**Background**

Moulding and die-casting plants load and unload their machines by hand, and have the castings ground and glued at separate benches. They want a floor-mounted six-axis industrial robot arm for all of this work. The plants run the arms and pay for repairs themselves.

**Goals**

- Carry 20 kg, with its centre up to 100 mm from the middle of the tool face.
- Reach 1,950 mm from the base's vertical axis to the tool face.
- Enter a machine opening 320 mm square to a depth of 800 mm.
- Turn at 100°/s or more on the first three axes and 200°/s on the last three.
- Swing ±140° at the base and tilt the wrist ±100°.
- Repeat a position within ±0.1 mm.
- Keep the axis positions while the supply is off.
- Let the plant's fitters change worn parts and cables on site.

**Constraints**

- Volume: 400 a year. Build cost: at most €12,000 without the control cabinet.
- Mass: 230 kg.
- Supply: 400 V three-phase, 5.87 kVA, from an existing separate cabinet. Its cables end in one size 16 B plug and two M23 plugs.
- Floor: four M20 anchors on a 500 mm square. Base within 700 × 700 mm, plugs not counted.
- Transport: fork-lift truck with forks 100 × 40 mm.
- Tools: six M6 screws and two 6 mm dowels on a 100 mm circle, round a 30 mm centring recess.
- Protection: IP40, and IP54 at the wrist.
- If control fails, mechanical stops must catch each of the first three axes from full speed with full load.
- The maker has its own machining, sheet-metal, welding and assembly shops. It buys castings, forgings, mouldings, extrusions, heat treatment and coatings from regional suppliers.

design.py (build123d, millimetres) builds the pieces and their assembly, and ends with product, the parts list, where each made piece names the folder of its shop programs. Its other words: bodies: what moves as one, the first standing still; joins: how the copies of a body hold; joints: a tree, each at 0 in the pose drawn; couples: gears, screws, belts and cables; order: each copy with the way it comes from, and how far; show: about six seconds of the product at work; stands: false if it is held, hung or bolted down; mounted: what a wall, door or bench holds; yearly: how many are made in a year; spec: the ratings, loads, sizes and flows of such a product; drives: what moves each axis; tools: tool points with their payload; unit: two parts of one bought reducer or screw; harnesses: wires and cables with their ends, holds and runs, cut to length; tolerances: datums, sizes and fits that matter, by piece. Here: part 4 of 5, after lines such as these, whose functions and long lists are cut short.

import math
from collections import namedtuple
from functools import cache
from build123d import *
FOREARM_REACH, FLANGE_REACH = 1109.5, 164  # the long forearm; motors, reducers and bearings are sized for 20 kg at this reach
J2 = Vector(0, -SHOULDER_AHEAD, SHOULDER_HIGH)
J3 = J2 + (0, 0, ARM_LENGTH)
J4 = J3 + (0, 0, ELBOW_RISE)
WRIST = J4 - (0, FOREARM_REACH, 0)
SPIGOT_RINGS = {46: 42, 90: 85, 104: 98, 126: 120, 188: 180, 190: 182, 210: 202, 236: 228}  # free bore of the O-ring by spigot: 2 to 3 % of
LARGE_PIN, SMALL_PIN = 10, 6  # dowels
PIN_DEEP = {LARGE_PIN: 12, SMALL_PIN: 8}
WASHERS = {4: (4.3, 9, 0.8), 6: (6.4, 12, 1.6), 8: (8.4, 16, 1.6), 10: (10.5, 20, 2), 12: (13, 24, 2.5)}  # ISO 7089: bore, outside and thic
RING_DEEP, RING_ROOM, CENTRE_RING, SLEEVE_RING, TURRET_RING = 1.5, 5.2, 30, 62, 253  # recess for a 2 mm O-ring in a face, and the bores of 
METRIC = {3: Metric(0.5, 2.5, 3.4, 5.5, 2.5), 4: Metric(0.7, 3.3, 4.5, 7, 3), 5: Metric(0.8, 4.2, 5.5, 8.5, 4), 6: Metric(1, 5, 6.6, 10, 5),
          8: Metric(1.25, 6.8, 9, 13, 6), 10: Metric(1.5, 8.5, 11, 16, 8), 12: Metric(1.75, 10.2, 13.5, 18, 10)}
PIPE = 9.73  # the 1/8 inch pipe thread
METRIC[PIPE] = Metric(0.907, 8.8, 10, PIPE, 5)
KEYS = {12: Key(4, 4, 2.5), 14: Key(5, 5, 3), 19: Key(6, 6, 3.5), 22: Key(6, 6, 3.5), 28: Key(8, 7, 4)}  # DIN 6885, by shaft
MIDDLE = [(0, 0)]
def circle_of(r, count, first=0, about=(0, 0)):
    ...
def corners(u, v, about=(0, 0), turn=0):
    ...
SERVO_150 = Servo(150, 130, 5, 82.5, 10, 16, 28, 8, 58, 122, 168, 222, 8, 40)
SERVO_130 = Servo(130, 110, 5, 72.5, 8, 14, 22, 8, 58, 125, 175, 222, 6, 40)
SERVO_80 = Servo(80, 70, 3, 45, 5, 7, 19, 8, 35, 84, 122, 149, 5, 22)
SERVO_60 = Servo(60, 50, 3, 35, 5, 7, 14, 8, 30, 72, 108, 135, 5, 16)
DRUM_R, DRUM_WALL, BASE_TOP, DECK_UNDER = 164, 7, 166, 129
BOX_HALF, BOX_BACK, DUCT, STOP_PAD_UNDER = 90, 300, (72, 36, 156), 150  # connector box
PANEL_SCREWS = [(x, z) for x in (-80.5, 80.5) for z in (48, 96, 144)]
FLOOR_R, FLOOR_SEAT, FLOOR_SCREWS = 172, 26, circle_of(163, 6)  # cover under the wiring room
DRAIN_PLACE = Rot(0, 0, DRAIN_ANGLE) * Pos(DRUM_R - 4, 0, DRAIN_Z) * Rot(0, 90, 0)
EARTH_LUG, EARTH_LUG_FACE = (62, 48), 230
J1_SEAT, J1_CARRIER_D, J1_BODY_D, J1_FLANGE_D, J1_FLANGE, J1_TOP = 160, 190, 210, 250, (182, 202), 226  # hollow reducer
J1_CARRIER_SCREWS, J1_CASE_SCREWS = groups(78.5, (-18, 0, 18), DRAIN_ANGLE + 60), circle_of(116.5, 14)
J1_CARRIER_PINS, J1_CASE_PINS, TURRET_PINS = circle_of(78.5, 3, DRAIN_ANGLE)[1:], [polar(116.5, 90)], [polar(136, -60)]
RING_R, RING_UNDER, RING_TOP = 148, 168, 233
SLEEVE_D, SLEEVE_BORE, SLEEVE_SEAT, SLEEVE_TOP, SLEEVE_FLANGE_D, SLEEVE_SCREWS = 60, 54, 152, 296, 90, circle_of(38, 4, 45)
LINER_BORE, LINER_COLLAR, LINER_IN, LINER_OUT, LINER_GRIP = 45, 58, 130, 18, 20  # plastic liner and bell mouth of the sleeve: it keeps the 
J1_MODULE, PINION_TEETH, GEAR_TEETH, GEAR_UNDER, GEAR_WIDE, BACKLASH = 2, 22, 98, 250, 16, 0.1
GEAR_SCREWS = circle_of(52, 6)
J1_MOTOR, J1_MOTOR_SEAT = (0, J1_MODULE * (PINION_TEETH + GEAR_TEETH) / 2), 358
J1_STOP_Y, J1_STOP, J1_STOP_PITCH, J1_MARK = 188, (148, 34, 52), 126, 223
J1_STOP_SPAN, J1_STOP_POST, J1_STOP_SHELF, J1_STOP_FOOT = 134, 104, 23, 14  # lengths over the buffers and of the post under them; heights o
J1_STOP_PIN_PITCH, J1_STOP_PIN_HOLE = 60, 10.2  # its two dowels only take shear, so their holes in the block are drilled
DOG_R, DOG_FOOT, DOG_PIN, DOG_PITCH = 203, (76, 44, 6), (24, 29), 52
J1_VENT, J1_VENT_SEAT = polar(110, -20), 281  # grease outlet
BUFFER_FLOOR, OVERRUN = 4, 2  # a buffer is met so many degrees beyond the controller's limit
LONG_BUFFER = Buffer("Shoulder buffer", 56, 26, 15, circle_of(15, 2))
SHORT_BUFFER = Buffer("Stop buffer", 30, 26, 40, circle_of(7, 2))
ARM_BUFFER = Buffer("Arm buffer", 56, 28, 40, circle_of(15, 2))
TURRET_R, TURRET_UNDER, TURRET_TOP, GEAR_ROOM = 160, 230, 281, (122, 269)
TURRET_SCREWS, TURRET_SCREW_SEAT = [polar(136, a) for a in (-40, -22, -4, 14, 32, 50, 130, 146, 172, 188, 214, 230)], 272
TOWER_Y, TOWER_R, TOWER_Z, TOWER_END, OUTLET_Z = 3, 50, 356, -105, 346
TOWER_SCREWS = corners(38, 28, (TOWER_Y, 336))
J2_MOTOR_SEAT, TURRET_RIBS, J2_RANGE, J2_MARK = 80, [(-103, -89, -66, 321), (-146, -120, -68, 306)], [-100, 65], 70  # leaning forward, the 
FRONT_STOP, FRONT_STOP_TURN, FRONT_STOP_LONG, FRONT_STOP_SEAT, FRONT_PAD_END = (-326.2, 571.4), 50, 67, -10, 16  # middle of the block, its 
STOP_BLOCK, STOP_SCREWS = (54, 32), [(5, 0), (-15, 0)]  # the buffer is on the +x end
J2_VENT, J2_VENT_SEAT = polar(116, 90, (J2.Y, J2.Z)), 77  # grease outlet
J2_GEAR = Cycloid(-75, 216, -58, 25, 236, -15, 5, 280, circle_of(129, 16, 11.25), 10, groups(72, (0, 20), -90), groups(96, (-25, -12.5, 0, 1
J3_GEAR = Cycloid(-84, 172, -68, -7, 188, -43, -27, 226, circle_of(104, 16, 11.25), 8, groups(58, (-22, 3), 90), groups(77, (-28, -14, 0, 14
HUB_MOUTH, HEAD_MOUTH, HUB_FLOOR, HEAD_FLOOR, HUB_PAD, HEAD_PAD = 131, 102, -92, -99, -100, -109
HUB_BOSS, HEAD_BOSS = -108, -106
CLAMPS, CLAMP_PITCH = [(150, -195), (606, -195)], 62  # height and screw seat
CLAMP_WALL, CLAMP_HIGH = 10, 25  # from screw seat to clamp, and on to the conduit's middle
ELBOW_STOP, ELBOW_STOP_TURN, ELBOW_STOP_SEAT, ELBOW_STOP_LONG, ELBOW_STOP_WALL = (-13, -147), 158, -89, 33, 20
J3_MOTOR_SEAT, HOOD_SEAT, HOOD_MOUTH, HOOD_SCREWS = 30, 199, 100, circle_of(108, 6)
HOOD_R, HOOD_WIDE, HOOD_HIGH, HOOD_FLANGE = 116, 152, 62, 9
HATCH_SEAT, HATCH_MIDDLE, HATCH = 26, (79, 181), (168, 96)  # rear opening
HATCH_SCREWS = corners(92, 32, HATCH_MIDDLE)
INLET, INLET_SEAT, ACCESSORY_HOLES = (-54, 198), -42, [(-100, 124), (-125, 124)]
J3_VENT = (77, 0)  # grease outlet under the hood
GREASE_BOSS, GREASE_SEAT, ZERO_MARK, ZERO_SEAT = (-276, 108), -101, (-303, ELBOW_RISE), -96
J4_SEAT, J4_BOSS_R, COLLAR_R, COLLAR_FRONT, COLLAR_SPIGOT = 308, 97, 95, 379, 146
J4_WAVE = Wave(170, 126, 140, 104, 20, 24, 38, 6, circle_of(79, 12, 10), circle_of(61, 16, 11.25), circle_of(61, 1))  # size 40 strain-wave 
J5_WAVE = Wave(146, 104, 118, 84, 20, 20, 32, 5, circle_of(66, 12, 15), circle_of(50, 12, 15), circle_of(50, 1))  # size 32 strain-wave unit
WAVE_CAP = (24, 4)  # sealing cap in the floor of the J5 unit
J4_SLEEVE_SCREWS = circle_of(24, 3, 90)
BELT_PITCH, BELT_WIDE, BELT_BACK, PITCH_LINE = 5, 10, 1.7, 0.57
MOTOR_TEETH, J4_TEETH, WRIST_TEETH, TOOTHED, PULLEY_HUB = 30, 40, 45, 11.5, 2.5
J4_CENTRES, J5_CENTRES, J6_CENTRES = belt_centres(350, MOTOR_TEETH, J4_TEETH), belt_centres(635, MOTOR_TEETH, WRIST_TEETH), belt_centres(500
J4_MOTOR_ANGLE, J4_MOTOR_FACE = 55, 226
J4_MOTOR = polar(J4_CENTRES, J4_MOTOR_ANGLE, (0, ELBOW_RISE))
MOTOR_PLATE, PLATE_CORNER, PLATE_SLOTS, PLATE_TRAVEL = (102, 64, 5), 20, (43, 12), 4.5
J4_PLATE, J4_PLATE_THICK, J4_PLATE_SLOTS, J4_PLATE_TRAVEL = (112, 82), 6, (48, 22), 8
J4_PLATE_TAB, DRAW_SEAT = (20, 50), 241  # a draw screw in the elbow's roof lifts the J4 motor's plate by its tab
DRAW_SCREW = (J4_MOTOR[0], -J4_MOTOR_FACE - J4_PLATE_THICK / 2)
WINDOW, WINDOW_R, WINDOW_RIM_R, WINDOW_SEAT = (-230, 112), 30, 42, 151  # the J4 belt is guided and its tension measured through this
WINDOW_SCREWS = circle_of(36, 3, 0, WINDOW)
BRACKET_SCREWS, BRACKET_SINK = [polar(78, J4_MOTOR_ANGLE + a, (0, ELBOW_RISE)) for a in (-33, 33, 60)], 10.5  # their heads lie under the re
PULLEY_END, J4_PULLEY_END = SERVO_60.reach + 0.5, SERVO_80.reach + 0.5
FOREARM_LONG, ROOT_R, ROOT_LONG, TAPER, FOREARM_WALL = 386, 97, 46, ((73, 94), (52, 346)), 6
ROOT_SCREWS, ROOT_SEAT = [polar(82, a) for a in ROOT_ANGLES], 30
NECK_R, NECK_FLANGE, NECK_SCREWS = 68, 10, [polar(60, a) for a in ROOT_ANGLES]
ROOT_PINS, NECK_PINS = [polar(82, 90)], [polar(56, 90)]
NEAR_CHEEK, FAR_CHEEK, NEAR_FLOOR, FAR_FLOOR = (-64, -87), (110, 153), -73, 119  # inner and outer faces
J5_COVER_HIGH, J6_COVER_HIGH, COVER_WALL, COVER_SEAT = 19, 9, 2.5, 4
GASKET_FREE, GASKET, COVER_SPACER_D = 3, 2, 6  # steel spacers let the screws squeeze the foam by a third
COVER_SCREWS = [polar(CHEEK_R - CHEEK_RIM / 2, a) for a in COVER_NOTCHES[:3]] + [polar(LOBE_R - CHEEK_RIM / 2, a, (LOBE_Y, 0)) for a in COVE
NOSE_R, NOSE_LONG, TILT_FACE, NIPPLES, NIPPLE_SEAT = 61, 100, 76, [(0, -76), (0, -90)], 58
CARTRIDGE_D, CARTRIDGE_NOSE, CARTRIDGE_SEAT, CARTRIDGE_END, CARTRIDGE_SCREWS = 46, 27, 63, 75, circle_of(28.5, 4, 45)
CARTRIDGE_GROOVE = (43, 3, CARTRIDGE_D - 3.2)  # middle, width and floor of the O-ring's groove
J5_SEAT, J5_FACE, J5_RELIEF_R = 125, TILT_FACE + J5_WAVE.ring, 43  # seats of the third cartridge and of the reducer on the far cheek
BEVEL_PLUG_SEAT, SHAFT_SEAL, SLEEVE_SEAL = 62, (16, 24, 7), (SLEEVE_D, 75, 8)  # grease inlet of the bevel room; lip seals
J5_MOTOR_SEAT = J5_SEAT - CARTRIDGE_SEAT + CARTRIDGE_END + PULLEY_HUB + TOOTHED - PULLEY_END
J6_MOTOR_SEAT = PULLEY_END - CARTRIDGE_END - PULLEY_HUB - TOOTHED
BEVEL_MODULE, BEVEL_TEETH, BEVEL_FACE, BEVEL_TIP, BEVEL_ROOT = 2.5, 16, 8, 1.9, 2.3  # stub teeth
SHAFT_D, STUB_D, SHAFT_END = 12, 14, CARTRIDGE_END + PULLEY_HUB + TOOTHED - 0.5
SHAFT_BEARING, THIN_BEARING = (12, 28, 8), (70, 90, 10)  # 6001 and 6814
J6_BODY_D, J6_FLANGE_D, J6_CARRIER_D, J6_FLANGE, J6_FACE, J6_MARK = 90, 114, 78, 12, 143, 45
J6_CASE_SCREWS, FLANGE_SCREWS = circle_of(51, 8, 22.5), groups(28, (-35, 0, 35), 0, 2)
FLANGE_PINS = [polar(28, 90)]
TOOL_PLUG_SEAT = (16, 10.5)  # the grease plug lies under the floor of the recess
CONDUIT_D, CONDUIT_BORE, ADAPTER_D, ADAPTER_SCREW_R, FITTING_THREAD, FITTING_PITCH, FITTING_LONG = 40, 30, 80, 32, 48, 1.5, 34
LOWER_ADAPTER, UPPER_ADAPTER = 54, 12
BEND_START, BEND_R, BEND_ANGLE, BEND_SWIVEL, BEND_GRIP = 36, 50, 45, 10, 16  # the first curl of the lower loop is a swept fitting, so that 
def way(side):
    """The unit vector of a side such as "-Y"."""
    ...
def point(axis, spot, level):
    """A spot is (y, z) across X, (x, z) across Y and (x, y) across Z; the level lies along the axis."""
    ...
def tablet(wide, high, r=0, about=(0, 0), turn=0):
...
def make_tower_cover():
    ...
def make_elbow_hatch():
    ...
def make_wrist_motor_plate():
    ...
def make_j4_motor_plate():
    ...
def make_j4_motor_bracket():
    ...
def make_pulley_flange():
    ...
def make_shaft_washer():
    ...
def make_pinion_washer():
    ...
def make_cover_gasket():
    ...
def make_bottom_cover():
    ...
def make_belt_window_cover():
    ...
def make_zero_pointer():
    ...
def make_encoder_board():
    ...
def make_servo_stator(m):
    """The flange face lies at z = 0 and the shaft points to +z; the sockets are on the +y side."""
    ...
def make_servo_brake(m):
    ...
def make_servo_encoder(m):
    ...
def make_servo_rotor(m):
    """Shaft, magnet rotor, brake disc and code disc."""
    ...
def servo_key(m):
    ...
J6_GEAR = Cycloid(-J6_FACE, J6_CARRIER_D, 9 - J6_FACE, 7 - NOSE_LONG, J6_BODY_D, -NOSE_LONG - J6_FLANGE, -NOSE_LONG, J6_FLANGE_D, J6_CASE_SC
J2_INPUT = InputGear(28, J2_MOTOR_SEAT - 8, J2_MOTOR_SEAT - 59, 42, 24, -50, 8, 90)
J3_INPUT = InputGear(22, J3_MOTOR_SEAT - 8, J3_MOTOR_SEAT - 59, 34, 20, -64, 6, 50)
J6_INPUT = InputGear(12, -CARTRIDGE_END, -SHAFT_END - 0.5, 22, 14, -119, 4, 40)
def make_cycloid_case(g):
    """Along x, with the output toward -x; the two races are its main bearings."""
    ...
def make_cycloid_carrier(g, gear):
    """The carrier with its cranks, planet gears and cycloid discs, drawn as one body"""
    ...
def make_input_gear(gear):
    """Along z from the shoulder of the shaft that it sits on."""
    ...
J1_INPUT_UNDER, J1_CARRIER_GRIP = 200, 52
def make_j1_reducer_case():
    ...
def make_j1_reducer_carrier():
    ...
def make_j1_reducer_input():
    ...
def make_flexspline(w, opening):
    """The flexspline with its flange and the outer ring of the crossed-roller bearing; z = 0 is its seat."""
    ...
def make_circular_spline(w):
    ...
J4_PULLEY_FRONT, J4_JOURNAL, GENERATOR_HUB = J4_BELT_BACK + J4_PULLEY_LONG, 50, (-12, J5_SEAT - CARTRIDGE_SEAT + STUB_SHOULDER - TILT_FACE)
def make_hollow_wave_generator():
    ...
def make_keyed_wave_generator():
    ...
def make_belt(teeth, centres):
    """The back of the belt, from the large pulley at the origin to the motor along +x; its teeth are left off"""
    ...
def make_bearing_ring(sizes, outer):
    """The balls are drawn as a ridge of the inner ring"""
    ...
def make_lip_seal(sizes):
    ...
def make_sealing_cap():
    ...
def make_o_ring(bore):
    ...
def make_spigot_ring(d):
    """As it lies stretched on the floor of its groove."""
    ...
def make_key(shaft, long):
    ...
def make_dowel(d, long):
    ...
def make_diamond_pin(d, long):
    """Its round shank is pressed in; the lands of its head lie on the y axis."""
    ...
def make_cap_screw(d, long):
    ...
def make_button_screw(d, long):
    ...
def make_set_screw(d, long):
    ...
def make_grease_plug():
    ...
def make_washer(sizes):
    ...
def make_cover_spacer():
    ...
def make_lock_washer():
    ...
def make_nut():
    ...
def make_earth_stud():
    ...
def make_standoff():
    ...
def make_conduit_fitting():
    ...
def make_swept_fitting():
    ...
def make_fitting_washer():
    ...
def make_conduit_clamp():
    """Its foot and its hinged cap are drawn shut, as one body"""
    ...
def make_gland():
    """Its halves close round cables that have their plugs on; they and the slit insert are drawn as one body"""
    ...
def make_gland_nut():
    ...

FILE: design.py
def make_power_socket():
    with BuildPart() as socket:
        add([prism(tablet(113, 43, 4), "Z", 0, 4), prism(tablet(93, 43, 5), "Z", 4, 29), prism(tablet(84, 34, 2), "Z", -10, 0)])
        add(rods("Y", circle_of(32, 2, 0, (0, 18)), 7, -26, 26))  # pins for the locking levers
        add([prism(tablet(85, 35, 3), "Z", 20, 29), *rods("Z", corners(51.5, 16), METRIC[4].clear, 0, 4)], mode=Mode.SUBTRACT)
    return socket.part


def make_round_socket():
    with BuildPart() as socket:
        add([prism(tablet(26, 26, 3), "Z", 0, 3), *rods("Z", MIDDLE, 20, -10, 8), *rods("Z", MIDDLE, 22, 8, 22)])
        add(rods("Z", MIDDLE, 18, 10, 22) + rods("Z", corners(9.9, 9.9), METRIC[3].clear, 0, 3), mode=Mode.SUBTRACT)
    return socket.part


# ================================================================ where each copy goes, in the order of assembly
FLOOR = Vector(0, 0, 0)
COPIES, JOINS = {}, []


def facing(origin, side, level, spot=(0, 0), x=None):
    """A place whose z points to that side."""
    x = way(x) if isinstance(x, str) else x or way({"X": "+Y", "Y": "+X", "Z": "+X"}[side[-1]])
    return Plane(origin + point(side, spot, level), x, way(side)).location


def put(body, name, *places):
    """Notes copies of a piece on a body, and gives their names."""
    listed = COPIES.setdefault(name, [])
    listed += [(body, place) for place in places]
    return [f"{name}-{k + 1}" for k in range(len(listed) - len(places), len(listed))]


def step(names, side=None, travel=0):
    return {"put": names, **({"from": list(way(side) if isinstance(side, str) else side), "travel": travel} if travel else {})}


def aside(group, steps, side, travel):
    return [{"group": group, "steps": steps}, step(["@" + group], side, travel)]


def axis_of(place, local=(0, 0, 1)):
    return Vector(*(round(v, 6) for v in (place * Pos(local)).position - place.position))


def screws(body, size, long, origin, side, level, spots, kind="Cap"):
    return step(put(body, f"{kind} screw M{size}x{long}", *(facing(origin, side, level, spot) for spot in spots)), side, long + 2)


def screws_on(body, size, long, place, level, spots, kind="Cap", flip=False):
    """Screws along the z of a place, or against it."""
    seats = [place * Pos(*spot, level) * Rot(180 * flip, 0, 0) for spot in spots]
    return step(put(body, f"{kind} screw M{size}x{long}", *seats), axis_of(seats[0]), long + 2)


def joined(names, host, how):
    JOINS.extend([name, host, how] for name in names)
    return names


def face_ring(body, bore, origin, side, level, spot=(0, 0)):
    return step(put(body, f"O ring {bore}", facing(origin, side, level, spot) * Pos(0, 0, -RING_DEEP / 2)), side, 5)


def plugs(body, origin, side, level, *spots):
    return step(put(body, "Grease plug", *(facing(origin, side, level, spot) for spot in spots)), side, 12)


def o_ring(body, d, place):
    return {"put": put(body, f"O ring {SPIGOT_RINGS[d]}", place), "in_place": "opened"}


def bearing(name, place, outer_body, housing, inner_body, shaft):
    """Without a housing its outer ring floats in its seat."""
    outer = put(outer_body, f"Bearing {name} outer ring", place)
    return (joined(outer, housing, "press") if housing else outer) + joined(put(inner_body, f"Bearing {name} inner ring", place), shaft, "press")


def washered(body, size, long, origin, side, level, spots):
    """Screws on hardened washers."""
    return [step(put(body, f"Washer M{size}", *(facing(origin, side, level, spot) for spot in spots)), side, 15),
            screws(body, size, long, origin, side, level + sum(way(side)) * WASHERS[size][2], spots)]


def dowels(body, d, host, place, level, spots, travel=15):
    """Dowels pressed half way into a face of the host that looks along the z of the place."""
    deep = PIN_DEEP[d]
    return step(joined(put(body, f"Dowel {d}x{2 * deep}", *(place * Pos(*spot, level - deep) for spot in spots)), host, "press"), axis_of(place), travel)


def diamond_pin(body, host, place, level, spot, pivot=(0, 0), d=LARGE_PIN, long=None, travel=15):
    """It clocks a piece that a pilot or a round dowel locates at the pivot."""
    turn = math.degrees(math.atan2(spot[1] - pivot[1], spot[0] - pivot[0]))
    pin = put(body, f"Diamond pin {d}x{long or 2 * PIN_DEEP[d]}", place * Pos(*spot, level - PIN_DEEP[d]) * Rot(0, 0, turn))
    return step(joined(pin, host, "press"), axis_of(place), travel)


def servo(m, joint, body, place):
    """The steps that lay a motor on the bench and key its shaft."""
    parts = [name for part in ("stator", "brake", "encoder") for name in put(body, f"Servo {m.frame} {part}", place)] + put(f"{joint} rotor", f"Servo {m.frame} rotor", place)
    return [step(parts), shaft_key(f"{joint} rotor", m.shaft, servo_key(m), m.key, place)]


def shaft_key(body, shaft, middle, long, place):
    return step(put(body, f"Key {KEYS[shaft].wide}x{long}", place * Pos(0, 0, middle)), axis_of(place, (1, 0, 0)), 10)


def servo_screws(m, body, place, long):
    return screws_on(body, m.screw, long, place, -m.flange, circle_of(m.bolt_r, 4, 45), flip=True)


def input_gear(joint, body, gear, place):
    return [step(put(body, f"{joint} input gear", place), axis_of(place), 60), screws_on(body, gear.screw, gear.long, place, gear.start - gear.tip, MIDDLE)]


def belt_motor(m, joint, body, plate, pulley, end):
    rotor, place = f"{joint} rotor", MOTORS[joint]
    out = axis_of(place)
    return {"group": f"{joint} motor", "steps": [
        *servo(m, joint, body, place), step(put(body, plate, place), out, 40), servo_screws(m, body, place, 12), step(put(rotor, pulley, place), out, 30),
        step(put(rotor, "Pulley flange", place * Pos(0, 0, end)), out, 10), screws_on(rotor, m.end_screw, 12, place, end + FLANGE_DISC[1], MIDDLE, "Button")]}


def plate_screws(body, place, pitches=PLATE_SLOTS, travel=40):
    """The four screws and washers that clamp a motor plate once the belt is tight; the place is the plate's face."""
    spots = corners(*pitches)
    return [step(put(body, "Washer M4", *(place * Pos(*spot) for spot in spots)), axis_of(place), travel), screws_on(body, 4, 14, place, 0.8, spots) | {"travel": travel}]


def cartridge(body, shaft_body, shaft, place, turn=Rot(), sealed=True):
    """A shaft in two bearings in its cartridge, with a lip seal where it leads to a belt; for the two bevel shafts the place is the crossing of the wrist's axes."""
    out, housing = axis_of(place), put(body, "Bearing cartridge", place)
    spindle = put(shaft_body, shaft, place * turn)
    seal = [step(joined(put(body, "Shaft seal", place * Pos(0, 0, SEAL_SEAT - SHAFT_SEAL[2])), housing[0], "press"), -out, 20)] if sealed else []
    return [step(housing), *seal, step(bearing("6001", place * Pos(0, 0, CARTRIDGE_NOSE), body, housing[0], shaft_body, spindle[0]), -out, 12), step(put(shaft_body, "Bearing spacer", place), out, 45),
            step(bearing("6001", place * Pos(0, 0, OUTER_BEARING), body, housing[0], shaft_body, spindle[0]), out, 12), step(spindle, -out, 70), shaft_key(shaft_body, SHAFT_D, *SHAFT_KEY, place * turn)]


def cartridge_screws(body, place):
    return screws_on(body, 4, 16, place, CARTRIDGE_END - 4.5, CARTRIDGE_SCREWS)


def wrist_pulley(body, place):
    end = CARTRIDGE_END + PULLEY_HUB + TOOTHED
    return [step(put(body, "Wrist pulley", place * Pos(0, 0, CARTRIDGE_END)), axis_of(place), 30), step(put(body, "Shaft washer", place * Pos(0, 0, end)), axis_of(place), 10),
            screws_on(body, 4, 12, place, end + SHAFT_WASHER.thick, MIDDLE, "Button")]


def belt(joint, body, place):
    """The loose belt is looped over the motor's flanged pulley first; the large pulley has no flanges, and enters it sideways while the motor is slid in."""
    return {"put": put(body, f"{joint} belt", place * Pos(0, 0, (TOOTHED - BELT_WIDE) / 2)), "in_place": "wound"}


def cycloid(joint, g, case_body, carrier_body, place):
    return [step(put(case_body, f"{joint} reducer case", place) + put(carrier_body, f"{joint} reducer carrier", place)), o_ring(case_body, g.body_d, place * facing(FLOOR, "+X", g.seat + 4))]


def arm_screws(joint, g, origin, pad, boss):
    y, z = g.dowels[0]
    return [diamond_pin("upper arm", f"{joint} reducer carrier-1", facing(origin, "-X", g.face), 0, (y, -z), long=36, travel=40), *washered("upper arm", 12, 45, origin, "-X", pad, g.large),
            *washered("upper arm", g.small_screw, 40, origin, "-X", pad, g.small), plugs("upper arm", origin, "-X", boss, (0, 0))]


def stop(body, name, block, place, screw_long):
    return [step(put(body, name, place), axis_of(place), 20), screws_on(body, 10, screw_long, place, block.size[2] - STOP_SINK, STOP_SCREWS), *buffer(body, block.pad, place * block.buffers[0])]


def buffer(body, pad, place):
    return [step(put(body, pad.name, place), axis_of(place), 5), screws_on(body, 4, 12, place, BUFFER_FLOOR, pad.screws, "Button")]


def conduit_end(body, name, place, long, screw_long, fitting, swivel=0):
    out = axis_of(place)
    return [step(put(body, name, place), out, 20), screws_on(body, 5, screw_long, place, long - 5, circle_of(ADAPTER_SCREW_R, 4)),
            step(put(body, "Fitting washer", place * Pos(0, 0, long)), out, 5), step(put(body, fitting, place * Pos(0, 0, long + 1.5) * Rot(0, 0, swivel)), out, 15)]


def wrist_cover(joint, side, level):
    place = facing(WRIST, side, level)
    return [step(put("forearm", "Cover gasket", place), side, 20), step(put("forearm", f"{joint} belt cover", place * Pos(0, 0, GASKET)), side, 20),
            step(put("forearm", "Cover spacer", *(place * Pos(*spot) for spot in COVER_SCREWS)), side, 20),
            step(put("forearm", "Washer M4", *(place * Pos(*spot, GASKET + COVER_SEAT) for spot in COVER_SCREWS)), side, 20), screws_on("forearm", 4, 14, place, GASKET + COVER_SEAT + 0.8, COVER_SCREWS)]


MOTORS = {"J1": facing(FLOOR, "-Z", J1_MOTOR_SEAT, J1_MOTOR, "+Y"), "J2": facing(J2, "-X", J2_MOTOR_SEAT, x="+Z"), "J3": facing(J3, "-X", J3_MOTOR_SEAT, x="-Y"),
          "J4": facing(J3, "-Y", -J4_MOTOR_FACE, J4_MOTOR), "J5": facing(WRIST, "+X", J5_MOTOR_SEAT, (J5_CENTRES, 0)),
          "J6": facing(WRIST, "-X", J6_MOTOR_SEAT, (J6_CENTRES, 0))}
GEAR_TURN = Rot(0, 0, 90 + 180 / GEAR_TEETH)
PINION_PLACE = Pos(*J1_MOTOR, PINION_UNDER) * Rot(0, 0, 90)
PANEL = facing(FLOOR, "+Y", BOX_BACK, x="-X")
EARTH_PLACE = PANEL * Pos(*EARTH_POINT) * Rot(180, 0, 0)
BOARD_PLACE = facing(FLOOR, "-Y", BOX_BACK + CONNECTOR_PLATE.thick - STANDOFF, BOARD_AT, "-X")
TOWER_SIDE = facing(FLOOR, "+X", J2_MOTOR_SEAT)
GLAND_PLACE = TOWER_SIDE * Pos(TOWER_Y, OUTLET_Z, TOWER_COVER.thick)
OUTLET_PLACE, INLET_PLACE = facing(FLOOR, "-X", TOWER_END, (TOWER_Y, OUTLET_Z)), facing(J3, "-X", INLET_SEAT, INLET)
J4_UNIT, COLLAR_PLACE, FOREARM_PLACE = facing(J4, "-Y", -J4_SEAT), facing(J4, "-Y", -COLLAR_BACK), facing(J4, "-Y", -COLLAR_FRONT)
J4_PULLEY_PLACE = facing(J4, "+Y", -J4_PULLEY_FRONT, x="-X")
J5_UNIT, J5_INPUT = facing(WRIST, "+X", TILT_FACE), facing(WRIST, "+X", J5_SEAT - CARTRIDGE_SEAT)
CROSS_SHAFT, NOSE, J6_UNIT = facing(WRIST, "-X", 0), facing(WRIST, "-Y", 0), Pos(WRIST) * Rot(0, 0, 90)
BEVEL_TURN = Rot(0, 0, 180 / BEVEL_TEETH)
DOG_PLACE = facing(FLOOR, "-Z", TURRET_UNDER, (0, -DOG_R), "+Y")
J1_STOP_PLACE = Pos(0, J1_STOP_Y, BASE_TOP)
EARTH_LUG_PLACE = facing(FLOOR, "+Y", EARTH_LUG_FACE, EARTH_LUG)

# Cap screws are of class 12.9, and the washers from M6 up of 300 HV.
# Every screw but the plugs and the earth terminals goes in with medium thread-locking adhesive, which is not listed as a join
ORDER = [
    # base and J1
    step(put("base", "Base", Pos())),
    step(put("base", "Drain plug", DRAIN_PLACE), axis_of(DRAIN_PLACE), 12),
    dowels("base", LARGE_PIN, "Base-1", J1_STOP_PLACE, 0, circle_of(J1_STOP_PIN_PITCH / 2, 2)),
    step(put("base", "J1 stop", J1_STOP_PLACE), "+Z", 20),
    screws_on("base", 10, 30, J1_STOP_PLACE, J1_STOP_FOOT, circle_of(J1_STOP_PITCH / 2, 2)),
    *[work for end in J1_BLOCK.buffers for work in buffer("base", J1_BLOCK.pad, J1_STOP_PLACE * end)],
    face_ring("base", SLEEVE_RING, FLOOR, "+Z", SLEEVE_SEAT),
    *aside("J1 sleeve", [
        step(put("base", "J1 sleeve", Pos(0, 0, SLEEVE_SEAT))),
        step(joined(put("base", "J1 liner", Pos(0, 0, SLEEVE_SEAT)), "J1 sleeve-1", "press"), "-Z", LINER_IN + 5)], "+Z", 40),
    screws("base", 4, 12, FLOOR, "+Z", SLEEVE_SEAT + 4, SLEEVE_SCREWS, "Button"),
    dowels("base", LARGE_PIN, "Base-1", Pos(), J1_SEAT, J1_CARRIER_PINS[:1]),
    diamond_pin("base", "Base-1", Pos(), J1_SEAT, J1_CARRIER_PINS[1], J1_CARRIER_PINS[0]),
    *aside("J1 reducer", [
        step(put("turret", "J1 reducer case", Pos()) + put("base", "J1 reducer carrier", Pos()) + put("J1 input", "J1 reducer input", GEAR_TURN)),
        o_ring("base", J1_CARRIER_D, Pos(0, 0, J1_SEAT + 3)), o_ring("turret", J1_BODY_D, Pos(0, 0, J1_FLANGE[1] + 6)),
        diamond_pin("turret", "J1 reducer case-1", Pos(), J1_FLANGE[1], *J1_CASE_PINS),
        step(put("turret", "J1 ring", Pos(0, 0, RING_UNDER)), "+Z", 100),
        *washered("turret", 10, 40, FLOOR, "-Z", J1_FLANGE[0], J1_CASE_SCREWS)], "+Z", 150),
    screws("base", 12, 70, FLOOR, "+Z", J1_SEAT + J1_CARRIER_GRIP, J1_CARRIER_SCREWS),
    *aside("centre gear", [
        step(put("J1 input", "Centre gear", Pos(0, 0, GEAR_UNDER) * GEAR_TURN)),
        step(bearing("6814", Pos(0, 0, GEAR_ROOM[1]), "turret", None, "J1 input", "Centre gear-1"), "+Z", 15)], "+Z", 60),
    screws_on("J1 input", 6, 16, GEAR_TURN, GEAR_UNDER + GEAR_WIDE - 6.5, GEAR_SCREWS),
    face_ring("turret", TURRET_RING, FLOOR, "+Z", RING_TOP),
    diamond_pin("turret", "J1 ring-1", Pos(), RING_TOP, *TURRET_PINS),
    *aside("turret", [  # two studs in the ring's threads guide it over seal and bearing, and come out again
        step(put("turret", "Turret", Pos())),
        step(joined(put("turret", "Lip seal", Pos(0, 0, GEAR_ROOM[1] + 11)), "Turret-1", "press"), "-Z", 70),
        step(put("turret", "J1 dog", DOG_PLACE), "-Z", 40),
        step(put("turret", "Dog plate", DOG_PLACE), "-Z", 35),
        screws_on("turret", 8, 20, DOG_PLACE, DOG_PLATE.thick, circle_of(DOG_PITCH / 2, 2), "Button")], "+Z", 110),
    *washered("turret", 10, 60, FLOOR, "+Z", TURRET_SCREW_SEAT, TURRET_SCREWS),
    plugs("turret", FLOOR, "+Z", J1_VENT_SEAT, J1_VENT),
    face_ring("turret", SERVO_130.pilot, FLOOR, "+Z", J1_MOTOR_SEAT, J1_MOTOR),
    *aside("J1 motor", [
        *servo(SERVO_130, "J1", "turret", MOTORS["J1"]),
        step(put("J1 rotor", "Pinion", PINION_PLACE), "-Z", 60),
        step(put("J1 rotor", "Pinion washer", PINION_PLACE * Pos(0, 0, PINION_STEP - PINION_WASHER.thick)), "-Z", 55),
        screws_on("J1 rotor", 6, 20, PINION_PLACE, PINION_STEP - PINION_WASHER.thick, MIDDLE, flip=True) | {"travel": 70}], "+Z", 130),
    servo_screws(SERVO_130, "turret", MOTORS["J1"], 30),
    *conduit_end("turret", "Lower conduit adapter", OUTLET_PLACE, LOWER_ADAPTER, 60, "Swept fitting", 90 + BEND_SWIVEL),

    # shoulder and upper arm
    *aside("J2 reducer", cycloid("J2", J2_GEAR, "turret", "upper arm", Pos(J2)), "-X", 60),
    screws("turret", J2_GEAR.screw, 35, J2, "-X", J2_GEAR.flange, J2_GEAR.bolts),
    face_ring("turret", SERVO_150.pilot, J2, "+X", J2_MOTOR_SEAT),
    *aside("J2 motor", [*servo(SERVO_150, "J2", "turret", MOTORS["J2"]), *input_gear("J2", "J2 rotor", J2_INPUT, MOTORS["J2"] * Pos(0, 0, SERVO_150.shoulder))], "+X", 150),
    servo_screws(SERVO_150, "turret", MOTORS["J2"], 30),
    plugs("turret", FLOOR, "+X", J2_VENT_SEAT, J2_VENT),
    *stop("turret", "J2 stop", J2_BLOCK, facing(FLOOR, "-X", FRONT_STOP_SEAT, FRONT_STOP) * Rot(0, 0, -FRONT_STOP_TURN), 80),
    *buffer("turret", LONG_BUFFER, LUG_BUFFER_PLACE),
    *aside("upper arm", [
        step(put("upper arm", "Upper arm", Pos(J2))),
        face_ring("upper arm", CENTRE_RING, J2, "+X", J2_GEAR.face),
        face_ring("upper arm", CENTRE_RING, J3, "+X", J3_GEAR.face),
        *[{"put": put("upper arm", "Conduit clamp", facing(J2, "+X", seat + CLAMP_WALL, (0, z))), "path": [[12, 0, 0], [0, 0, way_out], [-90, 0, 0]]} for (z, seat), way_out in zip(CLAMPS, (-70, 70))],
        *[screws("upper arm", 5, 20, J2, "-X", seat, circle_of(CLAMP_PITCH / 2, 2, 0, (0, z))) for z, seat in CLAMPS],
        *[work for place in HUB_BUFFER_PLACES for work in buffer("upper arm", ARM_BUFFER, Pos(J2) * place)],
        *buffer("upper arm", SHORT_BUFFER, Pos(J2) * HEAD_BUFFER_PLACE),
        *stop("upper arm", "J3 stop", J3_BLOCK, facing(J3, "+X", ELBOW_STOP_SEAT, ELBOW_STOP) * Rot(0, 0, ELBOW_STOP_TURN), 40)], "-X", 200),
    *arm_screws("J2", J2_GEAR, J2, HUB_PAD, HUB_BOSS),

    # elbow with the J3 and J4 drives
    belt_motor(SERVO_80, "J4", "elbow", "J4 motor plate", "J4 motor pulley", J4_PULLEY_END),
    {"group": "J3 reducer", "steps": cycloid("J3", J3_GEAR, "elbow", "upper arm", Pos(J3))},
    {"group": "J3 motor", "steps": [*servo(SERVO_130, "J3", "elbow", MOTORS["J3"]), *input_gear("J3", "J3 rotor", J3_INPUT, MOTORS["J3"] * Pos(0, 0, SERVO_130.shoulder))]},

    {"group": "J4 reducer", "steps": [
        step(put("elbow", "J4 flexspline", J4_UNIT) + put("forearm", "J4 circular spline", J4_UNIT) + put("J4 input", "J4 wave generator", J4_UNIT)),
        o_ring("elbow", J4_WAVE.body_d, J4_UNIT * Pos(0, 0, -5)),
        step(put("J4 input", "J4 pulley", J4_PULLEY_PLACE), "+Y", 30),
        *[screws_on("J4 input", 5, 6, J4_PULLEY_PLACE * facing(FLOOR, side, 0, (0, SET_SCREW_AT)), SHAFT_FLAT + 6, MIDDLE, "Set") for side in ("+X", "+Y")]]},
    *aside("elbow", [
        step(put("elbow", "Elbow", Pos(J3))),
        {"put": put("elbow", "J4 motor bracket", MOTORS["J4"] * Pos(0, 0, J4_PLATE_THICK)), "path": [[0, 20, 0], [0, 20, 16], [48, 130, 0], [0, 110, 0]]},  # through the hatch
        screws("elbow", 6, 65, J3, "-Y", BRACKET_SINK - J4_SEAT, BRACKET_SCREWS) | {"travel": 80},
        {"put": ["@J4 motor"], "path": [[0, 45, 0], [12, 20, 5], [0, 245, 0]]},
        *plate_screws("elbow", MOTORS["J4"] * Rot(180, 0, 0), J4_PLATE_SLOTS, 290),  # left slack until the draw screw has tensioned the belt
        belt("J4", "elbow", facing(J4, "-Y", -J4_BELT_BACK) * Rot(0, 0, J4_MOTOR_ANGLE)),  # through the reducer's open bore
        step(["@J4 reducer"], "-Y", 70),
        screws_on("elbow", J4_WAVE.screw, 40, J4_UNIT, J4_WAVE.flange, J4_WAVE.case_screws),
        screws("elbow", 3, 25, J3, "+Z", DRAW_SEAT, [DRAW_SCREW]),
        step(["@J3 reducer"], "-X", 90),
        screws("elbow", J3_GEAR.screw, 30, J3, "-X", J3_GEAR.flange, J3_GEAR.bolts),
        face_ring("elbow", SERVO_130.pilot, J3, "+X", J3_MOTOR_SEAT),
        step(["@J3 motor"], "+X", 290),
        servo_screws(SERVO_130, "elbow", MOTORS["J3"], 25),
        plugs("elbow", J3, "+X", J3_MOTOR_SEAT, J3_VENT),
        plugs("elbow", J3, "-X", GREASE_SEAT, GREASE_BOSS),  # it closes a blind hole, as the J4 unit is sealed for life
        *conduit_end("elbow", "Upper conduit adapter", INLET_PLACE, UPPER_ADAPTER, 16, "Conduit fitting")], "+X", 60),
    *arm_screws("J3", J3_GEAR, J3, HEAD_PAD, HEAD_BOSS),

    # forearm
    diamond_pin("forearm", "J4 circular spline-1", J4_UNIT, J4_WAVE.ring, *J4_WAVE.pins, d=SMALL_PIN),
    step(put("forearm", "J4 collar", COLLAR_PLACE), "-Y", 40),
    *washered("forearm", J4_WAVE.screw, 25, J4, "-Y", -COLLAR_BACK - COLLAR_WEB[1], J4_WAVE.ring_screws),
    step(put("forearm", "J4 sleeve", COLLAR_PLACE * Pos(0, 0, COLLAR_WEB[1])), "-Y", 150),
    screws_on("forearm", 4, 12, COLLAR_PLACE, COLLAR_WEB[1] + 4, J4_SLEEVE_SCREWS, "Button"),
    step(put("elbow", "Zero pointer", facing(J3, "-X", ZERO_SEAT, ZERO_MARK)), "-X", 10),
    screws("elbow", 3, 8, J3, "-X", ZERO_SEAT - ZERO_POINTER.thick, circle_of(5, 2, 90, ZERO_MARK)),
    diamond_pin("forearm", "J4 collar-1", COLLAR_PLACE, COLLAR_LONG, *ROOT_PINS, d=SMALL_PIN),
    step(put("forearm", "Forearm", FOREARM_PLACE), "-Y", 20),
    screws_on("forearm", 8, 45, FOREARM_PLACE, ROOT_SEAT, ROOT_SCREWS),
    diamond_pin("forearm", "Forearm-1", FOREARM_PLACE, FOREARM_LONG, *NECK_PINS, d=SMALL_PIN),

    # wrist
    {"group": "nose shaft", "steps": [*cartridge("wrist", "J6 input", "Bevel shaft", NOSE, BEVEL_TURN, sealed=False), *input_gear("J6", "J6 input", J6_INPUT, NOSE * BEVEL_TURN * Pos(0, 0, CARTRIDGE_END))]},
    {"group": "cross shaft", "steps": [
        *cartridge("wrist", "J6 cross shaft", "Bevel shaft", CROSS_SHAFT),
        step(bearing("6814", CROSS_SHAFT * Pos(0, 0, CARTRIDGE_SEAT), "forearm", None, "wrist", "Bearing cartridge-2"), "+X", 70),
        o_ring("wrist", CARTRIDGE_D, CROSS_SHAFT * Pos(0, 0, CARTRIDGE_GROOVE[0]))]},
    {"group": "J5 shaft", "steps": [*cartridge("forearm", "J5 input", "J5 shaft", J5_INPUT), shaft_key("J5 input", STUB_D, *STUB_KEY, J5_INPUT),
                                    o_ring("forearm", CARTRIDGE_D, J5_INPUT * Pos(0, 0, CARTRIDGE_GROOVE[0]))]},
    {"group": "J6 reducer", "steps": cycloid("J6", J6_GEAR, "wrist", "flange", J6_UNIT)},
    {"group": "J5 reducer", "steps": [
        step(put("wrist", "J5 flexspline", J5_UNIT) + put("forearm", "J5 circular spline", J5_UNIT) + put("J5 input", "J5 wave generator", J5_UNIT)),
        o_ring("wrist", J5_WAVE.body_d, J5_UNIT * Pos(0, 0, -5))]},
    {"group": "head", "steps": [
        step(put("wrist", "Tilt housing", Pos(WRIST))),
        step(["@nose shaft"], "-Y", 100),
        cartridge_screws("wrist", NOSE),
        step(["@J6 reducer"], "-Y", 50),
        screws_on("wrist", 5, 20, NOSE, NOSE_LONG + J6_FLANGE, J6_CASE_SCREWS),
        face_ring("flange", CENTRE_RING, WRIST, "-Y", -J6_FACE - RING_DEEP),
        diamond_pin("flange", "J6 reducer carrier-1", NOSE, J6_FACE, *FLANGE_PINS, d=SMALL_PIN),
        step(put("flange", "Tool flange", NOSE * Pos(0, 0, FLANGE_REACH)), "-Y", 50),
        screws_on("flange", 8, 25, NOSE, FLANGE_REACH - 8.5, FLANGE_SCREWS),
        step(put("flange", "Grease plug", NOSE * Pos(0, 0, FLANGE_REACH - TOOL_PLUG_SEAT[1])), "-Y", 20),
        step(put("wrist", "Seal washer M5", *(facing(WRIST, "+Z", NIPPLE_SEAT, spot) for spot in NIPPLES)), "+Z", 5),
        screws("wrist", 5, 12, WRIST, "+Z", NIPPLE_SEAT + SEAL_WASHER[2], NIPPLES),
        plugs("wrist", WRIST, "+Z", BEVEL_PLUG_SEAT, (0, 0)),
        step(["@J5 reducer"], "+X", 30),
        screws_on("wrist", J5_WAVE.screw, 30, J5_UNIT, J5_WAVE.flange, J5_WAVE.case_screws)]},
    belt_motor(SERVO_60, "J5", "forearm", "Wrist motor plate", "Motor pulley", PULLEY_END),
    belt_motor(SERVO_60, "J6", "forearm", "Wrist motor plate", "Motor pulley", PULLEY_END),
    *aside("fork", [
        step(put("forearm", "Fork", Pos(WRIST))),
        step(["@head"], "-Y", 170),
        diamond_pin("forearm", "J5 circular spline-1", J5_UNIT, J5_WAVE.ring, *J5_WAVE.pins, d=SMALL_PIN, travel=30),  # its shank passes the cheek before the cartridge centres the head
        step(["@J5 shaft"], "+X", 100),
        cartridge_screws("forearm", J5_INPUT),
        screws("forearm", J5_WAVE.screw, 25, WRIST, "+X", J5_SEAT, J5_WAVE.ring_screws),
        step(put("J5 input", "Shaft washer", J5_UNIT * Pos(0, 0, GENERATOR_HUB[0] - SHAFT_WASHER.thick)), "-X", 160),  # through the cross shaft's bore; it clamps the wave generator to the shaft's shoulder
        screws_on("J5 input", 4, 12, J5_UNIT, GENERATOR_HUB[0] - SHAFT_WASHER.thick, MIDDLE, "Button", flip=True) | {"travel": 170},
        step(joined(put("wrist", "Sealing cap", J5_UNIT * Pos(0, 0, -J5_WAVE.body)), "J5 flexspline-1", "press"), "-X", 160),
        step(["@cross shaft"], "-X", 90),
        cartridge_screws("wrist", CROSS_SHAFT),
        step(["@J5 motor"], "+X", 180),
        *plate_screws("forearm", MOTORS["J5"] * Pos(0, 0, MOTOR_PLATE[2])),
        step(["@J6 motor"], "-X", 180),
        *plate_screws("forearm", MOTORS["J6"] * Pos(0, 0, MOTOR_PLATE[2])),
        *wrist_pulley("J5 input", J5_INPUT),
        *wrist_pulley("J6 cross shaft", CROSS_SHAFT),
        belt("J5", "forearm", J5_INPUT * Pos(0, 0, CARTRIDGE_END + PULLEY_HUB)),
        belt("J6", "forearm", CROSS_SHAFT * Pos(0, 0, CARTRIDGE_END + PULLEY_HUB))], "-Y", 20),
    *[{"put": screws_on("forearm", 5, 20, FOREARM_PLACE, FOREARM_LONG - NECK_FLANGE, [(x, z)], flip=True)["put"], "path": [[0, 21, 0], [x / 2, 0, z / 2]]} for x, z in NECK_SCREWS],

    # connectors and covers
    step(put("base", "Lock washer", EARTH_LUG_PLACE), "+Y", 75),
    screws_on("base", 4, 8, EARTH_LUG_PLACE, 1.6, MIDDLE) | {"travel": 85},
    *aside("connector plate", [
        step(put("base", "Connector plate", PANEL)),
        step(joined(put("base", "Standoff", *(BOARD_PLACE * Pos(*spot, -STANDOFF) for spot in BOARD_HOLES)), "Connector plate-1", "press"), "+Y", 15),
        step(put("base", "Power socket", PANEL * Pos(*POWER_SOCKET, CONNECTOR_PLATE.thick)), "+Y", 20),
        screws_on("base", 4, 8, PANEL, CONNECTOR_PLATE.thick + 4, POWER_SOCKET_SCREWS),
        step(put("base", "Signal socket", PANEL * Pos(*SIGNAL_SOCKET, CONNECTOR_PLATE.thick)), "+Y", 20),
        step(put("base", "J2 socket", PANEL * Pos(*J2_SOCKET, CONNECTOR_PLATE.thick)), "+Y", 20),
        screws_on("base", 3, 8, PANEL, CONNECTOR_PLATE.thick + 3, ROUND_SOCKET_SCREWS),
        step(joined(put("base", "Earth stud", EARTH_PLACE), "Connector plate-1", "press"), "+Y", 20),
        step(put("base", "Lock washer", EARTH_PLACE), "-Y", 15),
        *[step(put("base", "Nut M4", EARTH_PLACE * Pos(0, 0, z)), "-Y", 15) for z in (0.8, 4.8)],
        step(put("base", "Encoder board", BOARD_PLACE), "-Y", 10),
        screws_on("base", 3, 8, BOARD_PLACE, BOARD[2], BOARD_HOLES)], "+Y", 50),
    *aside("tower cover", [
        step(put("turret", "Tower cover", TOWER_SIDE)),
        step(put("turret", "Gland", GLAND_PLACE), "+X", 15),
        step(put("turret", "Gland nut", GLAND_PLACE * Pos(0, 0, -TOWER_COVER.thick - 5)), "-X", 15)], "+X", 20),
    screws_on("base", 5, 12, PANEL, CONNECTOR_PLATE.thick, PANEL_SCREWS),
    screws_on("turret", 4, 8, TOWER_SIDE, TOWER_COVER.thick, TOWER_SCREWS),
    step(put("base", "Bottom cover", facing(FLOOR, "-Z", FLOOR_SEAT)), "-Z", 10),  # while the robot is still on its assembly stand
    screws("base", 4, 12, FLOOR, "-Z", FLOOR_SEAT - BOTTOM_COVER.thick, FLOOR_SCREWS),
    step(put("elbow", "Belt window cover", facing(J3, "+X", WINDOW_SEAT)), "+X", 20),
    screws("elbow", 4, 8, J3, "+X", WINDOW_SEAT + BELT_WINDOW_COVER.thick, WINDOW_SCREWS),
    step(put("elbow", "Motor hood", facing(J3, "+X", HOOD_SEAT)), "+X", 70),
    screws("elbow", 5, 16, J3, "+X", HOOD_SEAT + HOOD_FLANGE, HOOD_SCREWS),
    step(put("elbow", "Elbow hatch", facing(J3, "-Y", HATCH_SEAT + ELBOW_HATCH.thick)), "+Y", 20),
    screws("elbow", 4, 12, J3, "+Y", HATCH_SEAT + ELBOW_HATCH.thick, HATCH_SCREWS),
    *wrist_cover("J6", "-X", NEAR_CHEEK[1]),
    *wrist_cover("J5", "+X", FAR_CHEEK[1]),
]


def copies(name, piece):
    return [place * piece for _, place in COPIES[name]]


if __name__ == "__main__":
    assembly = Compound(children=[
        *copies("Base", make_base()),  # Base
        *copies("Drain plug", make_set_screw(PIPE, 8)),  # Drain plug
        *copies("J1 stop", make_j1_stop()),  # J1 stop
        *copies("Stop buffer", make_stop_buffer()),  # Stop buffer
        *copies("O ring 62", make_o_ring(62)),  # O ring 62
        *copies("J1 sleeve", make_j1_sleeve()),  # J1 sleeve
        *copies("J1 liner", make_j1_liner()),  # J1 liner
        *copies("J1 reducer case", make_j1_reducer_case()),  # J1 reducer case
        *copies("J1 reducer carrier", make_j1_reducer_carrier()),  # J1 reducer carrier
        *copies("J1 reducer input", make_j1_reducer_input()),  # J1 reducer input
        *copies("O ring 182", make_spigot_ring(J1_CARRIER_D)),  # O ring 182
        *copies("O ring 202", make_spigot_ring(J1_BODY_D)),  # O ring 202
        *copies("J1 ring", make_j1_ring()),  # J1 ring
        *copies("Centre gear", make_centre_gear()),  # Centre gear
        *copies("Turret", make_turret()),  # Turret
        *copies("Lip seal", make_lip_seal(SLEEVE_SEAL)),  # Lip seal
        *copies("Bearing 6814 outer ring", make_bearing_ring(THIN_BEARING, outer=True)),  # Bearing 6814 outer ring
        *copies("Bearing 6814 inner ring", make_bearing_ring(THIN_BEARING, outer=False)),  # Bearing 6814 inner ring
        *copies("O ring 253", make_o_ring(253)),  # O ring 253
        *copies("J1 dog", make_j1_dog()),  # J1 dog
        *copies("Dog plate", make_dog_plate()),  # Dog plate
        *copies("Grease plug", make_grease_plug()),  # Grease plug
        *copies("O ring 110", make_o_ring(110)),  # O ring 110
        *copies("Servo 130 stator", make_servo_stator(SERVO_130)),  # Servo 130 stator
        *copies("Servo 130 brake", make_servo_brake(SERVO_130)),  # Servo 130 brake
        *copies("Servo 130 encoder", make_servo_encoder(SERVO_130)),  # Servo 130 encoder
        *copies("Servo 130 rotor", make_servo_rotor(SERVO_130)),  # Servo 130 rotor
        *copies("Key 6x40", make_key(22, 40)),  # Key 6x40
        *copies("Pinion", make_pinion()),  # Pinion
        *copies("Pinion washer", make_pinion_washer()),  # Pinion washer
        *copies("Lower conduit adapter", make_lower_conduit_adapter()),  # Lower conduit adapter
        *copies("Fitting washer", make_fitting_washer()),  # Fitting washer
        *copies("Swept fitting", make_swept_fitting()),  # Swept fitting
        *copies("J2 reducer case", make_cycloid_case(J2_GEAR)),  # J2 reducer case
        *copies("J2 reducer carrier", make_cycloid_carrier(J2_GEAR, J2_INPUT)),  # J2 reducer carrier
        *copies("O ring 228", make_spigot_ring(J2_GEAR.body_d)),  # O ring 228
        *copies("O ring 130", make_o_ring(130)),  # O ring 130
        *copies("Servo 150 stator", make_servo_stator(SERVO_150)),  # Servo 150 stator
        *copies("Servo 150 brake", make_servo_brake(SERVO_150)),  # Servo 150 brake
        *copies("Servo 150 encoder", make_servo_encoder(SERVO_150)),  # Servo 150 encoder
        *copies("Servo 150 rotor", make_servo_rotor(SERVO_150)),  # Servo 150 rotor
        *copies("Key 8x40", make_key(28, 40)),  # Key 8x40
        *copies("J2 input gear", make_input_gear(J2_INPUT)),  # J2 input gear
        *copies("J2 stop", make_j2_stop()),  # J2 stop
        *copies("Shoulder buffer", make_shoulder_buffer()),  # Shoulder buffer
        *copies("Arm buffer", make_arm_buffer()),  # Arm buffer
        *copies("Upper arm", make_upper_arm()),  # Upper arm
        *copies("O ring 30", make_o_ring(30)),  # O ring 30
        *copies("Conduit clamp", make_conduit_clamp()),  # Conduit clamp
        *copies("J3 stop", make_j3_stop()),  # J3 stop
        *copies("Diamond pin 10x36", make_diamond_pin(10, 36)),  # Diamond pin 10x36
        *copies("Diamond pin 10x24", make_diamond_pin(10, 24)),  # Diamond pin 10x24
        *copies("Dowel 10x24", make_dowel(10, 24)),  # Dowel 10x24
        *copies("Diamond pin 6x16", make_diamond_pin(6, 16)),  # Diamond pin 6x16
        *copies("Servo 60 stator", make_servo_stator(SERVO_60)),  # Servo 60 stator
        *copies("Servo 60 brake", make_servo_brake(SERVO_60)),  # Servo 60 brake
        *copies("Servo 60 encoder", make_servo_encoder(SERVO_60)),  # Servo 60 encoder
        *copies("Servo 60 rotor", make_servo_rotor(SERVO_60)),  # Servo 60 rotor
        *copies("Key 5x16", make_key(14, 16)),  # Key 5x16
        *copies("Servo 80 stator", make_servo_stator(SERVO_80)),  # Servo 80 stator
        *copies("Servo 80 brake", make_servo_brake(SERVO_80)),  # Servo 80 brake
        *copies("Servo 80 encoder", make_servo_encoder(SERVO_80)),  # Servo 80 encoder
        *copies("Servo 80 rotor", make_servo_rotor(SERVO_80)),  # Servo 80 rotor
        *copies("Key 6x22", make_key(19, 22)),  # Key 6x22
        *copies("J4 motor bracket", make_j4_motor_bracket()),  # J4 motor bracket
        *copies("J4 motor pulley", make_j4_motor_pulley()),  # J4 motor pulley
        *copies("J4 motor plate", make_j4_motor_plate()),  # J4 motor plate
        *copies("Motor pulley", make_motor_pulley()),  # Motor pulley
        *copies("Pulley flange", make_pulley_flange()),  # Pulley flange
        *copies("J3 reducer case", make_cycloid_case(J3_GEAR)),  # J3 reducer case
        *copies("J3 reducer carrier", make_cycloid_carrier(J3_GEAR, J3_INPUT)),  # J3 reducer carrier
        *copies("O ring 180", make_spigot_ring(J3_GEAR.body_d)),  # O ring 180
        *copies("J3 input gear", make_input_gear(J3_INPUT)),  # J3 input gear
        *copies("J4 flexspline", make_flexspline(J4_WAVE, J4_JOURNAL + 0.06)),  # J4 flexspline
        *copies("J4 circular spline", make_circular_spline(J4_WAVE)),  # J4 circular spline
        *copies("J4 wave generator", make_hollow_wave_generator()),  # J4 wave generator
        *copies("O ring 120", make_spigot_ring(J4_WAVE.body_d)),  # O ring 120
        *copies("O ring 98", make_spigot_ring(J5_WAVE.body_d)),  # O ring 98
        *copies("J4 pulley", make_j4_pulley()),  # J4 pulley
        *copies("Elbow", make_elbow()),  # Elbow
        *copies("Washer M4", make_washer(WASHERS[4])),  # Washer M4
        *copies("Washer M6", make_washer(WASHERS[6])),  # Washer M6
        *copies("Washer M8", make_washer(WASHERS[8])),  # Washer M8
        *copies("Washer M10", make_washer(WASHERS[10])),  # Washer M10
        *copies("Washer M12", make_washer(WASHERS[12])),  # Washer M12
        *copies("J4 belt", make_belt(J4_TEETH, J4_CENTRES)),  # J4 belt
        *copies("Upper conduit adapter", make_upper_conduit_adapter()),  # Upper conduit adapter
        *copies("Conduit fitting", make_conduit_fitting()),  # Conduit fitting
        *copies("J4 collar", make_j4_collar()),  # J4 collar
        *copies("J4 sleeve", make_j4_sleeve()),  # J4 sleeve
        *copies("Zero pointer", make_zero_pointer()),  # Zero pointer
        *copies("Forearm", make_forearm()),  # Forearm
        *copies("Bearing cartridge", make_bearing_cartridge()),  # Bearing cartridge
        *copies("Bevel shaft", make_bevel_shaft()),  # Bevel shaft
        *copies("Bearing 6001 outer ring", make_bearing_ring(SHAFT_BEARING, outer=True)),  # Bearing 6001 outer ring
        *copies("Bearing 6001 inner ring", make_bearing_ring(SHAFT_BEARING, outer=False)),  # Bearing 6001 inner ring
        *copies("Bearing spacer", make_bearing_spacer()),  # Bearing spacer
        *copies("Shaft seal", make_lip_seal(SHAFT_SEAL)),  # Shaft seal
        *copies("Key 4x10", make_key(12, 10)),  # Key 4x10
        *copies("J6 input gear", make_input_gear(J6_INPUT)),  # J6 input gear
        *copies("O ring 42", make_spigot_ring(CARTRIDGE_D)),  # O ring 42
        *copies("J5 shaft", make_j5_shaft()),  # J5 shaft
        *copies("J6 reducer case", make_cycloid_case(J6_GEAR)),  # J6 reducer case
        *copies("J6 reducer carrier", make_cycloid_carrier(J6_GEAR, J6_INPUT)),  # J6 reducer carrier
        *copies("O ring 85", make_spigot_ring(J6_BODY_D)),  # O ring 85
        *copies("J5 flexspline", make_flexspline(J5_WAVE, WAVE_CAP[0])),  # J5 flexspline
        *copies("J5 circular spline", make_circular_spline(J5_WAVE)),  # J5 circular spline
        *copies("J5 wave generator", make_keyed_wave_generator()),  # J5 wave generator
        *copies("Sealing cap", make_sealing_cap()),  # Sealing cap
        *copies("Tilt housing", make_tilt_housing()),  # Tilt housing
        *copies("Tool flange", make_tool_flange()),  # Tool flange
        *copies("Seal washer M5", make_washer(SEAL_WASHER)),  # Seal washer M5
        *copies("Wrist motor plate", make_wrist_motor_plate()),  # Wrist motor plate
        *copies("Fork", make_fork()),  # Fork
        *copies("Wrist pulley", make_wrist_pulley()),  # Wrist pulley
        *copies("Shaft washer", make_shaft_washer()),  # Shaft washer
        *copies("J5 belt", make_belt(WRIST_TEETH, J5_CENTRES)),  # J5 belt
        *copies("J6 belt", make_belt(WRIST_TEETH, J6_CENTRES)),  # J6 belt
        *copies("Lock washer", make_lock_washer()),  # Lock washer
        *copies("Connector plate", make_connector_plate()),  # Connector plate
        *copies("Standoff", make_standoff()),  # Standoff
        *copies("Power socket", make_power_socket()),  # Power socket
        *copies("Signal socket", make_round_socket()),  # Signal socket
        *copies("J2 socket", make_round_socket()),  # J2 socket
        *copies("Earth stud", make_earth_stud()),  # Earth stud
        *copies("Nut M4", make_nut()),  # Nut M4
        *copies("Encoder board", make_encoder_board()),  # Encoder board
        *copies("Tower cover", make_tower_cover()),  # Tower cover
        *copies("Gland", make_gland()),  # Gland
        *copies("Gland nut", make_gland_nut()),  # Gland nut
        *copies("Motor hood", make_motor_hood()),  # Motor hood
        *copies("Elbow hatch", make_elbow_hatch()),  # Elbow hatch
        *copies("Bottom cover", make_bottom_cover()),  # Bottom cover
        *copies("Belt window cover", make_belt_window_cover()),  # Belt window cover
        *copies("Cover gasket", make_cover_gasket()),  # Cover gasket
        *copies("J6 belt cover", make_j6_belt_cover()),  # J6 belt cover
        *copies("Cover spacer", make_cover_spacer()),  # Cover spacer
        *copies("J5 belt cover", make_j5_belt_cover()),  # J5 belt cover
        *copies("Button screw M4x12", make_button_screw(4, 12)),  # Button screw M4x12
        *copies("Button screw M5x12", make_button_screw(5, 12)),  # Button screw M5x12
        *copies("Button screw M8x20", make_button_screw(8, 20)),  # Button screw M8x20
        *copies("Cap screw M3x8", make_cap_screw(3, 8)),  # Cap screw M3x8
        *copies("Cap screw M3x25", make_cap_screw(3, 25)),  # Cap screw M3x25
        *copies("Cap screw M4x8", make_cap_screw(4, 8)),  # Cap screw M4x8
        *copies("Cap screw M4x12", make_cap_screw(4, 12)),  # Cap screw M4x12
        *copies("Cap screw M4x14", make_cap_screw(4, 14)),  # Cap screw M4x14
        *copies("Cap screw M4x16", make_cap_screw(4, 16)),  # Cap screw M4x16
        *copies("Cap screw M4x40", make_cap_screw(4, 40)),  # Cap screw M4x40
        *copies("Cap screw M5x12", make_cap_screw(5, 12)),  # Cap screw M5x12
        *copies("Cap screw M5x16", make_cap_screw(5, 16)),  # Cap screw M5x16
        *copies("Cap screw M5x20", make_cap_screw(5, 20)),  # Cap screw M5x20
        *copies("Cap screw M5x25", make_cap_screw(5, 25)),  # Cap screw M5x25
        *copies("Cap screw M5x30", make_cap_screw(5, 30)),  # Cap screw M5x30
        *copies("Cap screw M5x60", make_cap_screw(5, 60)),  # Cap screw M5x60
        *copies("Cap screw M6x16", make_cap_screw(6, 16)),  # Cap screw M6x16
        *copies("Cap screw M6x20", make_cap_screw(6, 20)),  # Cap screw M6x20
        *copies("Cap screw M6x25", make_cap_screw(6, 25)),  # Cap screw M6x25
        *copies("Cap screw M6x40", make_cap_screw(6, 40)),  # Cap screw M6x40
        *copies("Cap screw M6x50", make_cap_screw(6, 50)),  # Cap screw M6x50
        *copies("Cap screw M6x65", make_cap_screw(6, 65)),  # Cap screw M6x65
        *copies("Cap screw M8x25", make_cap_screw(8, 25)),  # Cap screw M8x25
        *copies("Cap screw M8x30", make_cap_screw(8, 30)),  # Cap screw M8x30
        *copies("Cap screw M8x40", make_cap_screw(8, 40)),  # Cap screw M8x40
        *copies("Cap screw M8x45", make_cap_screw(8, 45)),  # Cap screw M8x45
        *copies("Cap screw M8x90", make_cap_screw(8, 90)),  # Cap screw M8x90
        *copies("Cap screw M10x30", make_cap_screw(10, 30)),  # Cap screw M10x30
        *copies("Cap screw M10x35", make_cap_screw(10, 35)),  # Cap screw M10x35
        *copies("Cap screw M10x40", make_cap_screw(10, 40)),  # Cap screw M10x40
        *copies("Cap screw M10x60", make_cap_screw(10, 60)),  # Cap screw M10x60
        *copies("Cap screw M10x80", make_cap_screw(10, 80)),  # Cap screw M10x80
        *copies("Cap screw M12x45", make_cap_screw(12, 45)),  # Cap screw M12x45
        *copies("Cap screw M12x70", make_cap_screw(12, 70)),  # Cap screw M12x70
        *copies("Set screw M5x6", make_set_screw(5, 6)),  # Set screw M5x6
    ])

# ================================================================ the product
RED, BLACK = "#e8141a paint", "#1c1c1e paint"


def made(material, finish, *names):
    return {name: {"folder": name.lower().replace(" ", "_"), "material": material, "finish": finish} for name in names}


def thread(d, a, b, male=False, pitch=None):
    return {"male": male, "d": d, "pitch": pitch or METRIC[d].pitch, "from": list(a), "to": list(b)}


def threads(axis, spots, d, a, b):
    return [thread(d, point(axis, spot, a), point(axis, spot, b)) for spot in spots]


def bought(name, title, grams, finish="steel", tapped_holes=(), material="steel"):
    return {name: {"bought": title, "grams": grams, "finish": finish, "material": material, **({"threads": list(tapped_holes)} if tapped_holes else {})}}

def servo_pieces(m, title, grams):
    parts = {}
    for part, share in (("stator", 0.56), ("brake", 0.16), ("encoder", 0.05)):
        parts |= bought(f"Servo {m.frame} {part}", title, round(share * grams), BLACK)
    return parts | bought(f"Servo {m.frame} rotor", title, round(0.23 * grams), "steel", threads("Z", MIDDLE, m.end_screw, m.reach, m.reach - 3 * m.end_screw))


def cycloid_pieces(joint, g, title, grams, finish):
    holes = threads("X", g.large, 12, g.face, g.face + 25) + threads("X", g.small, g.small_screw, g.face, g.face + 20)
    return bought(f"{joint} reducer case", title, grams[0], finish) | bought(f"{joint} reducer carrier", title, grams[1], "steel", holes) | bought(f"{joint} input gear", title, grams[2])


def wave_pieces(joint, w, title, grams):
    return (bought(f"{joint} flexspline", title, grams[0]) | bought(f"{joint} circular spline", title, grams[1], "steel", threads("Z", w.ring_screws, w.screw, w.ring, w.ring - 14))
            | bought(f"{joint} wave generator", title, grams[2]))


def hinge(name, on, moves, at, side, reach=None):
    return {"name": name, "type": "hinge", "on": on, "moves": moves, "at": list(at), "axis": list(way(side)), **({"range": reach} if reach else {})}


def drive(joint, m, number, ratio, torque, speed, overload=2.4, reducer=math.inf, drag=0, **more):
    """Rated torque at the joint from the motor's less the drag of seals, the ratio and 78 % efficiency, or the reducer's own if that is less."""
    rated = round(min(0.78 * (torque - drag) * ratio, reducer))
    return {"joint": joint, "by": [f"Servo {m.frame} stator-{number}", f"Servo {m.frame} rotor-{number}"], "rated": rated, "peak": round(overload * rated), "speed": speed, "brake": True, **more}


STANDARDS = {"Cap": "ISO4762", "Button": "ISO7380", "Set": "ISO4026"}
J1_RATIO, J2_RATIO, J3_RATIO, WAVE_RATIO, J6_RATIO = 36.75, 129, 129, 50, 31
J4_DRAG = 1.36  # N m that the sealed hollow-shaft unit takes at its input without load
J1_REDUCER = "hollow cycloidal reducer size 120C, 1176 N m, 36.75:1, with output seal and main bearings for 2940 N m of tilt in running and 5880 at a stop"
PIECES = {
    **made("ductile iron", BLACK, "Base"),
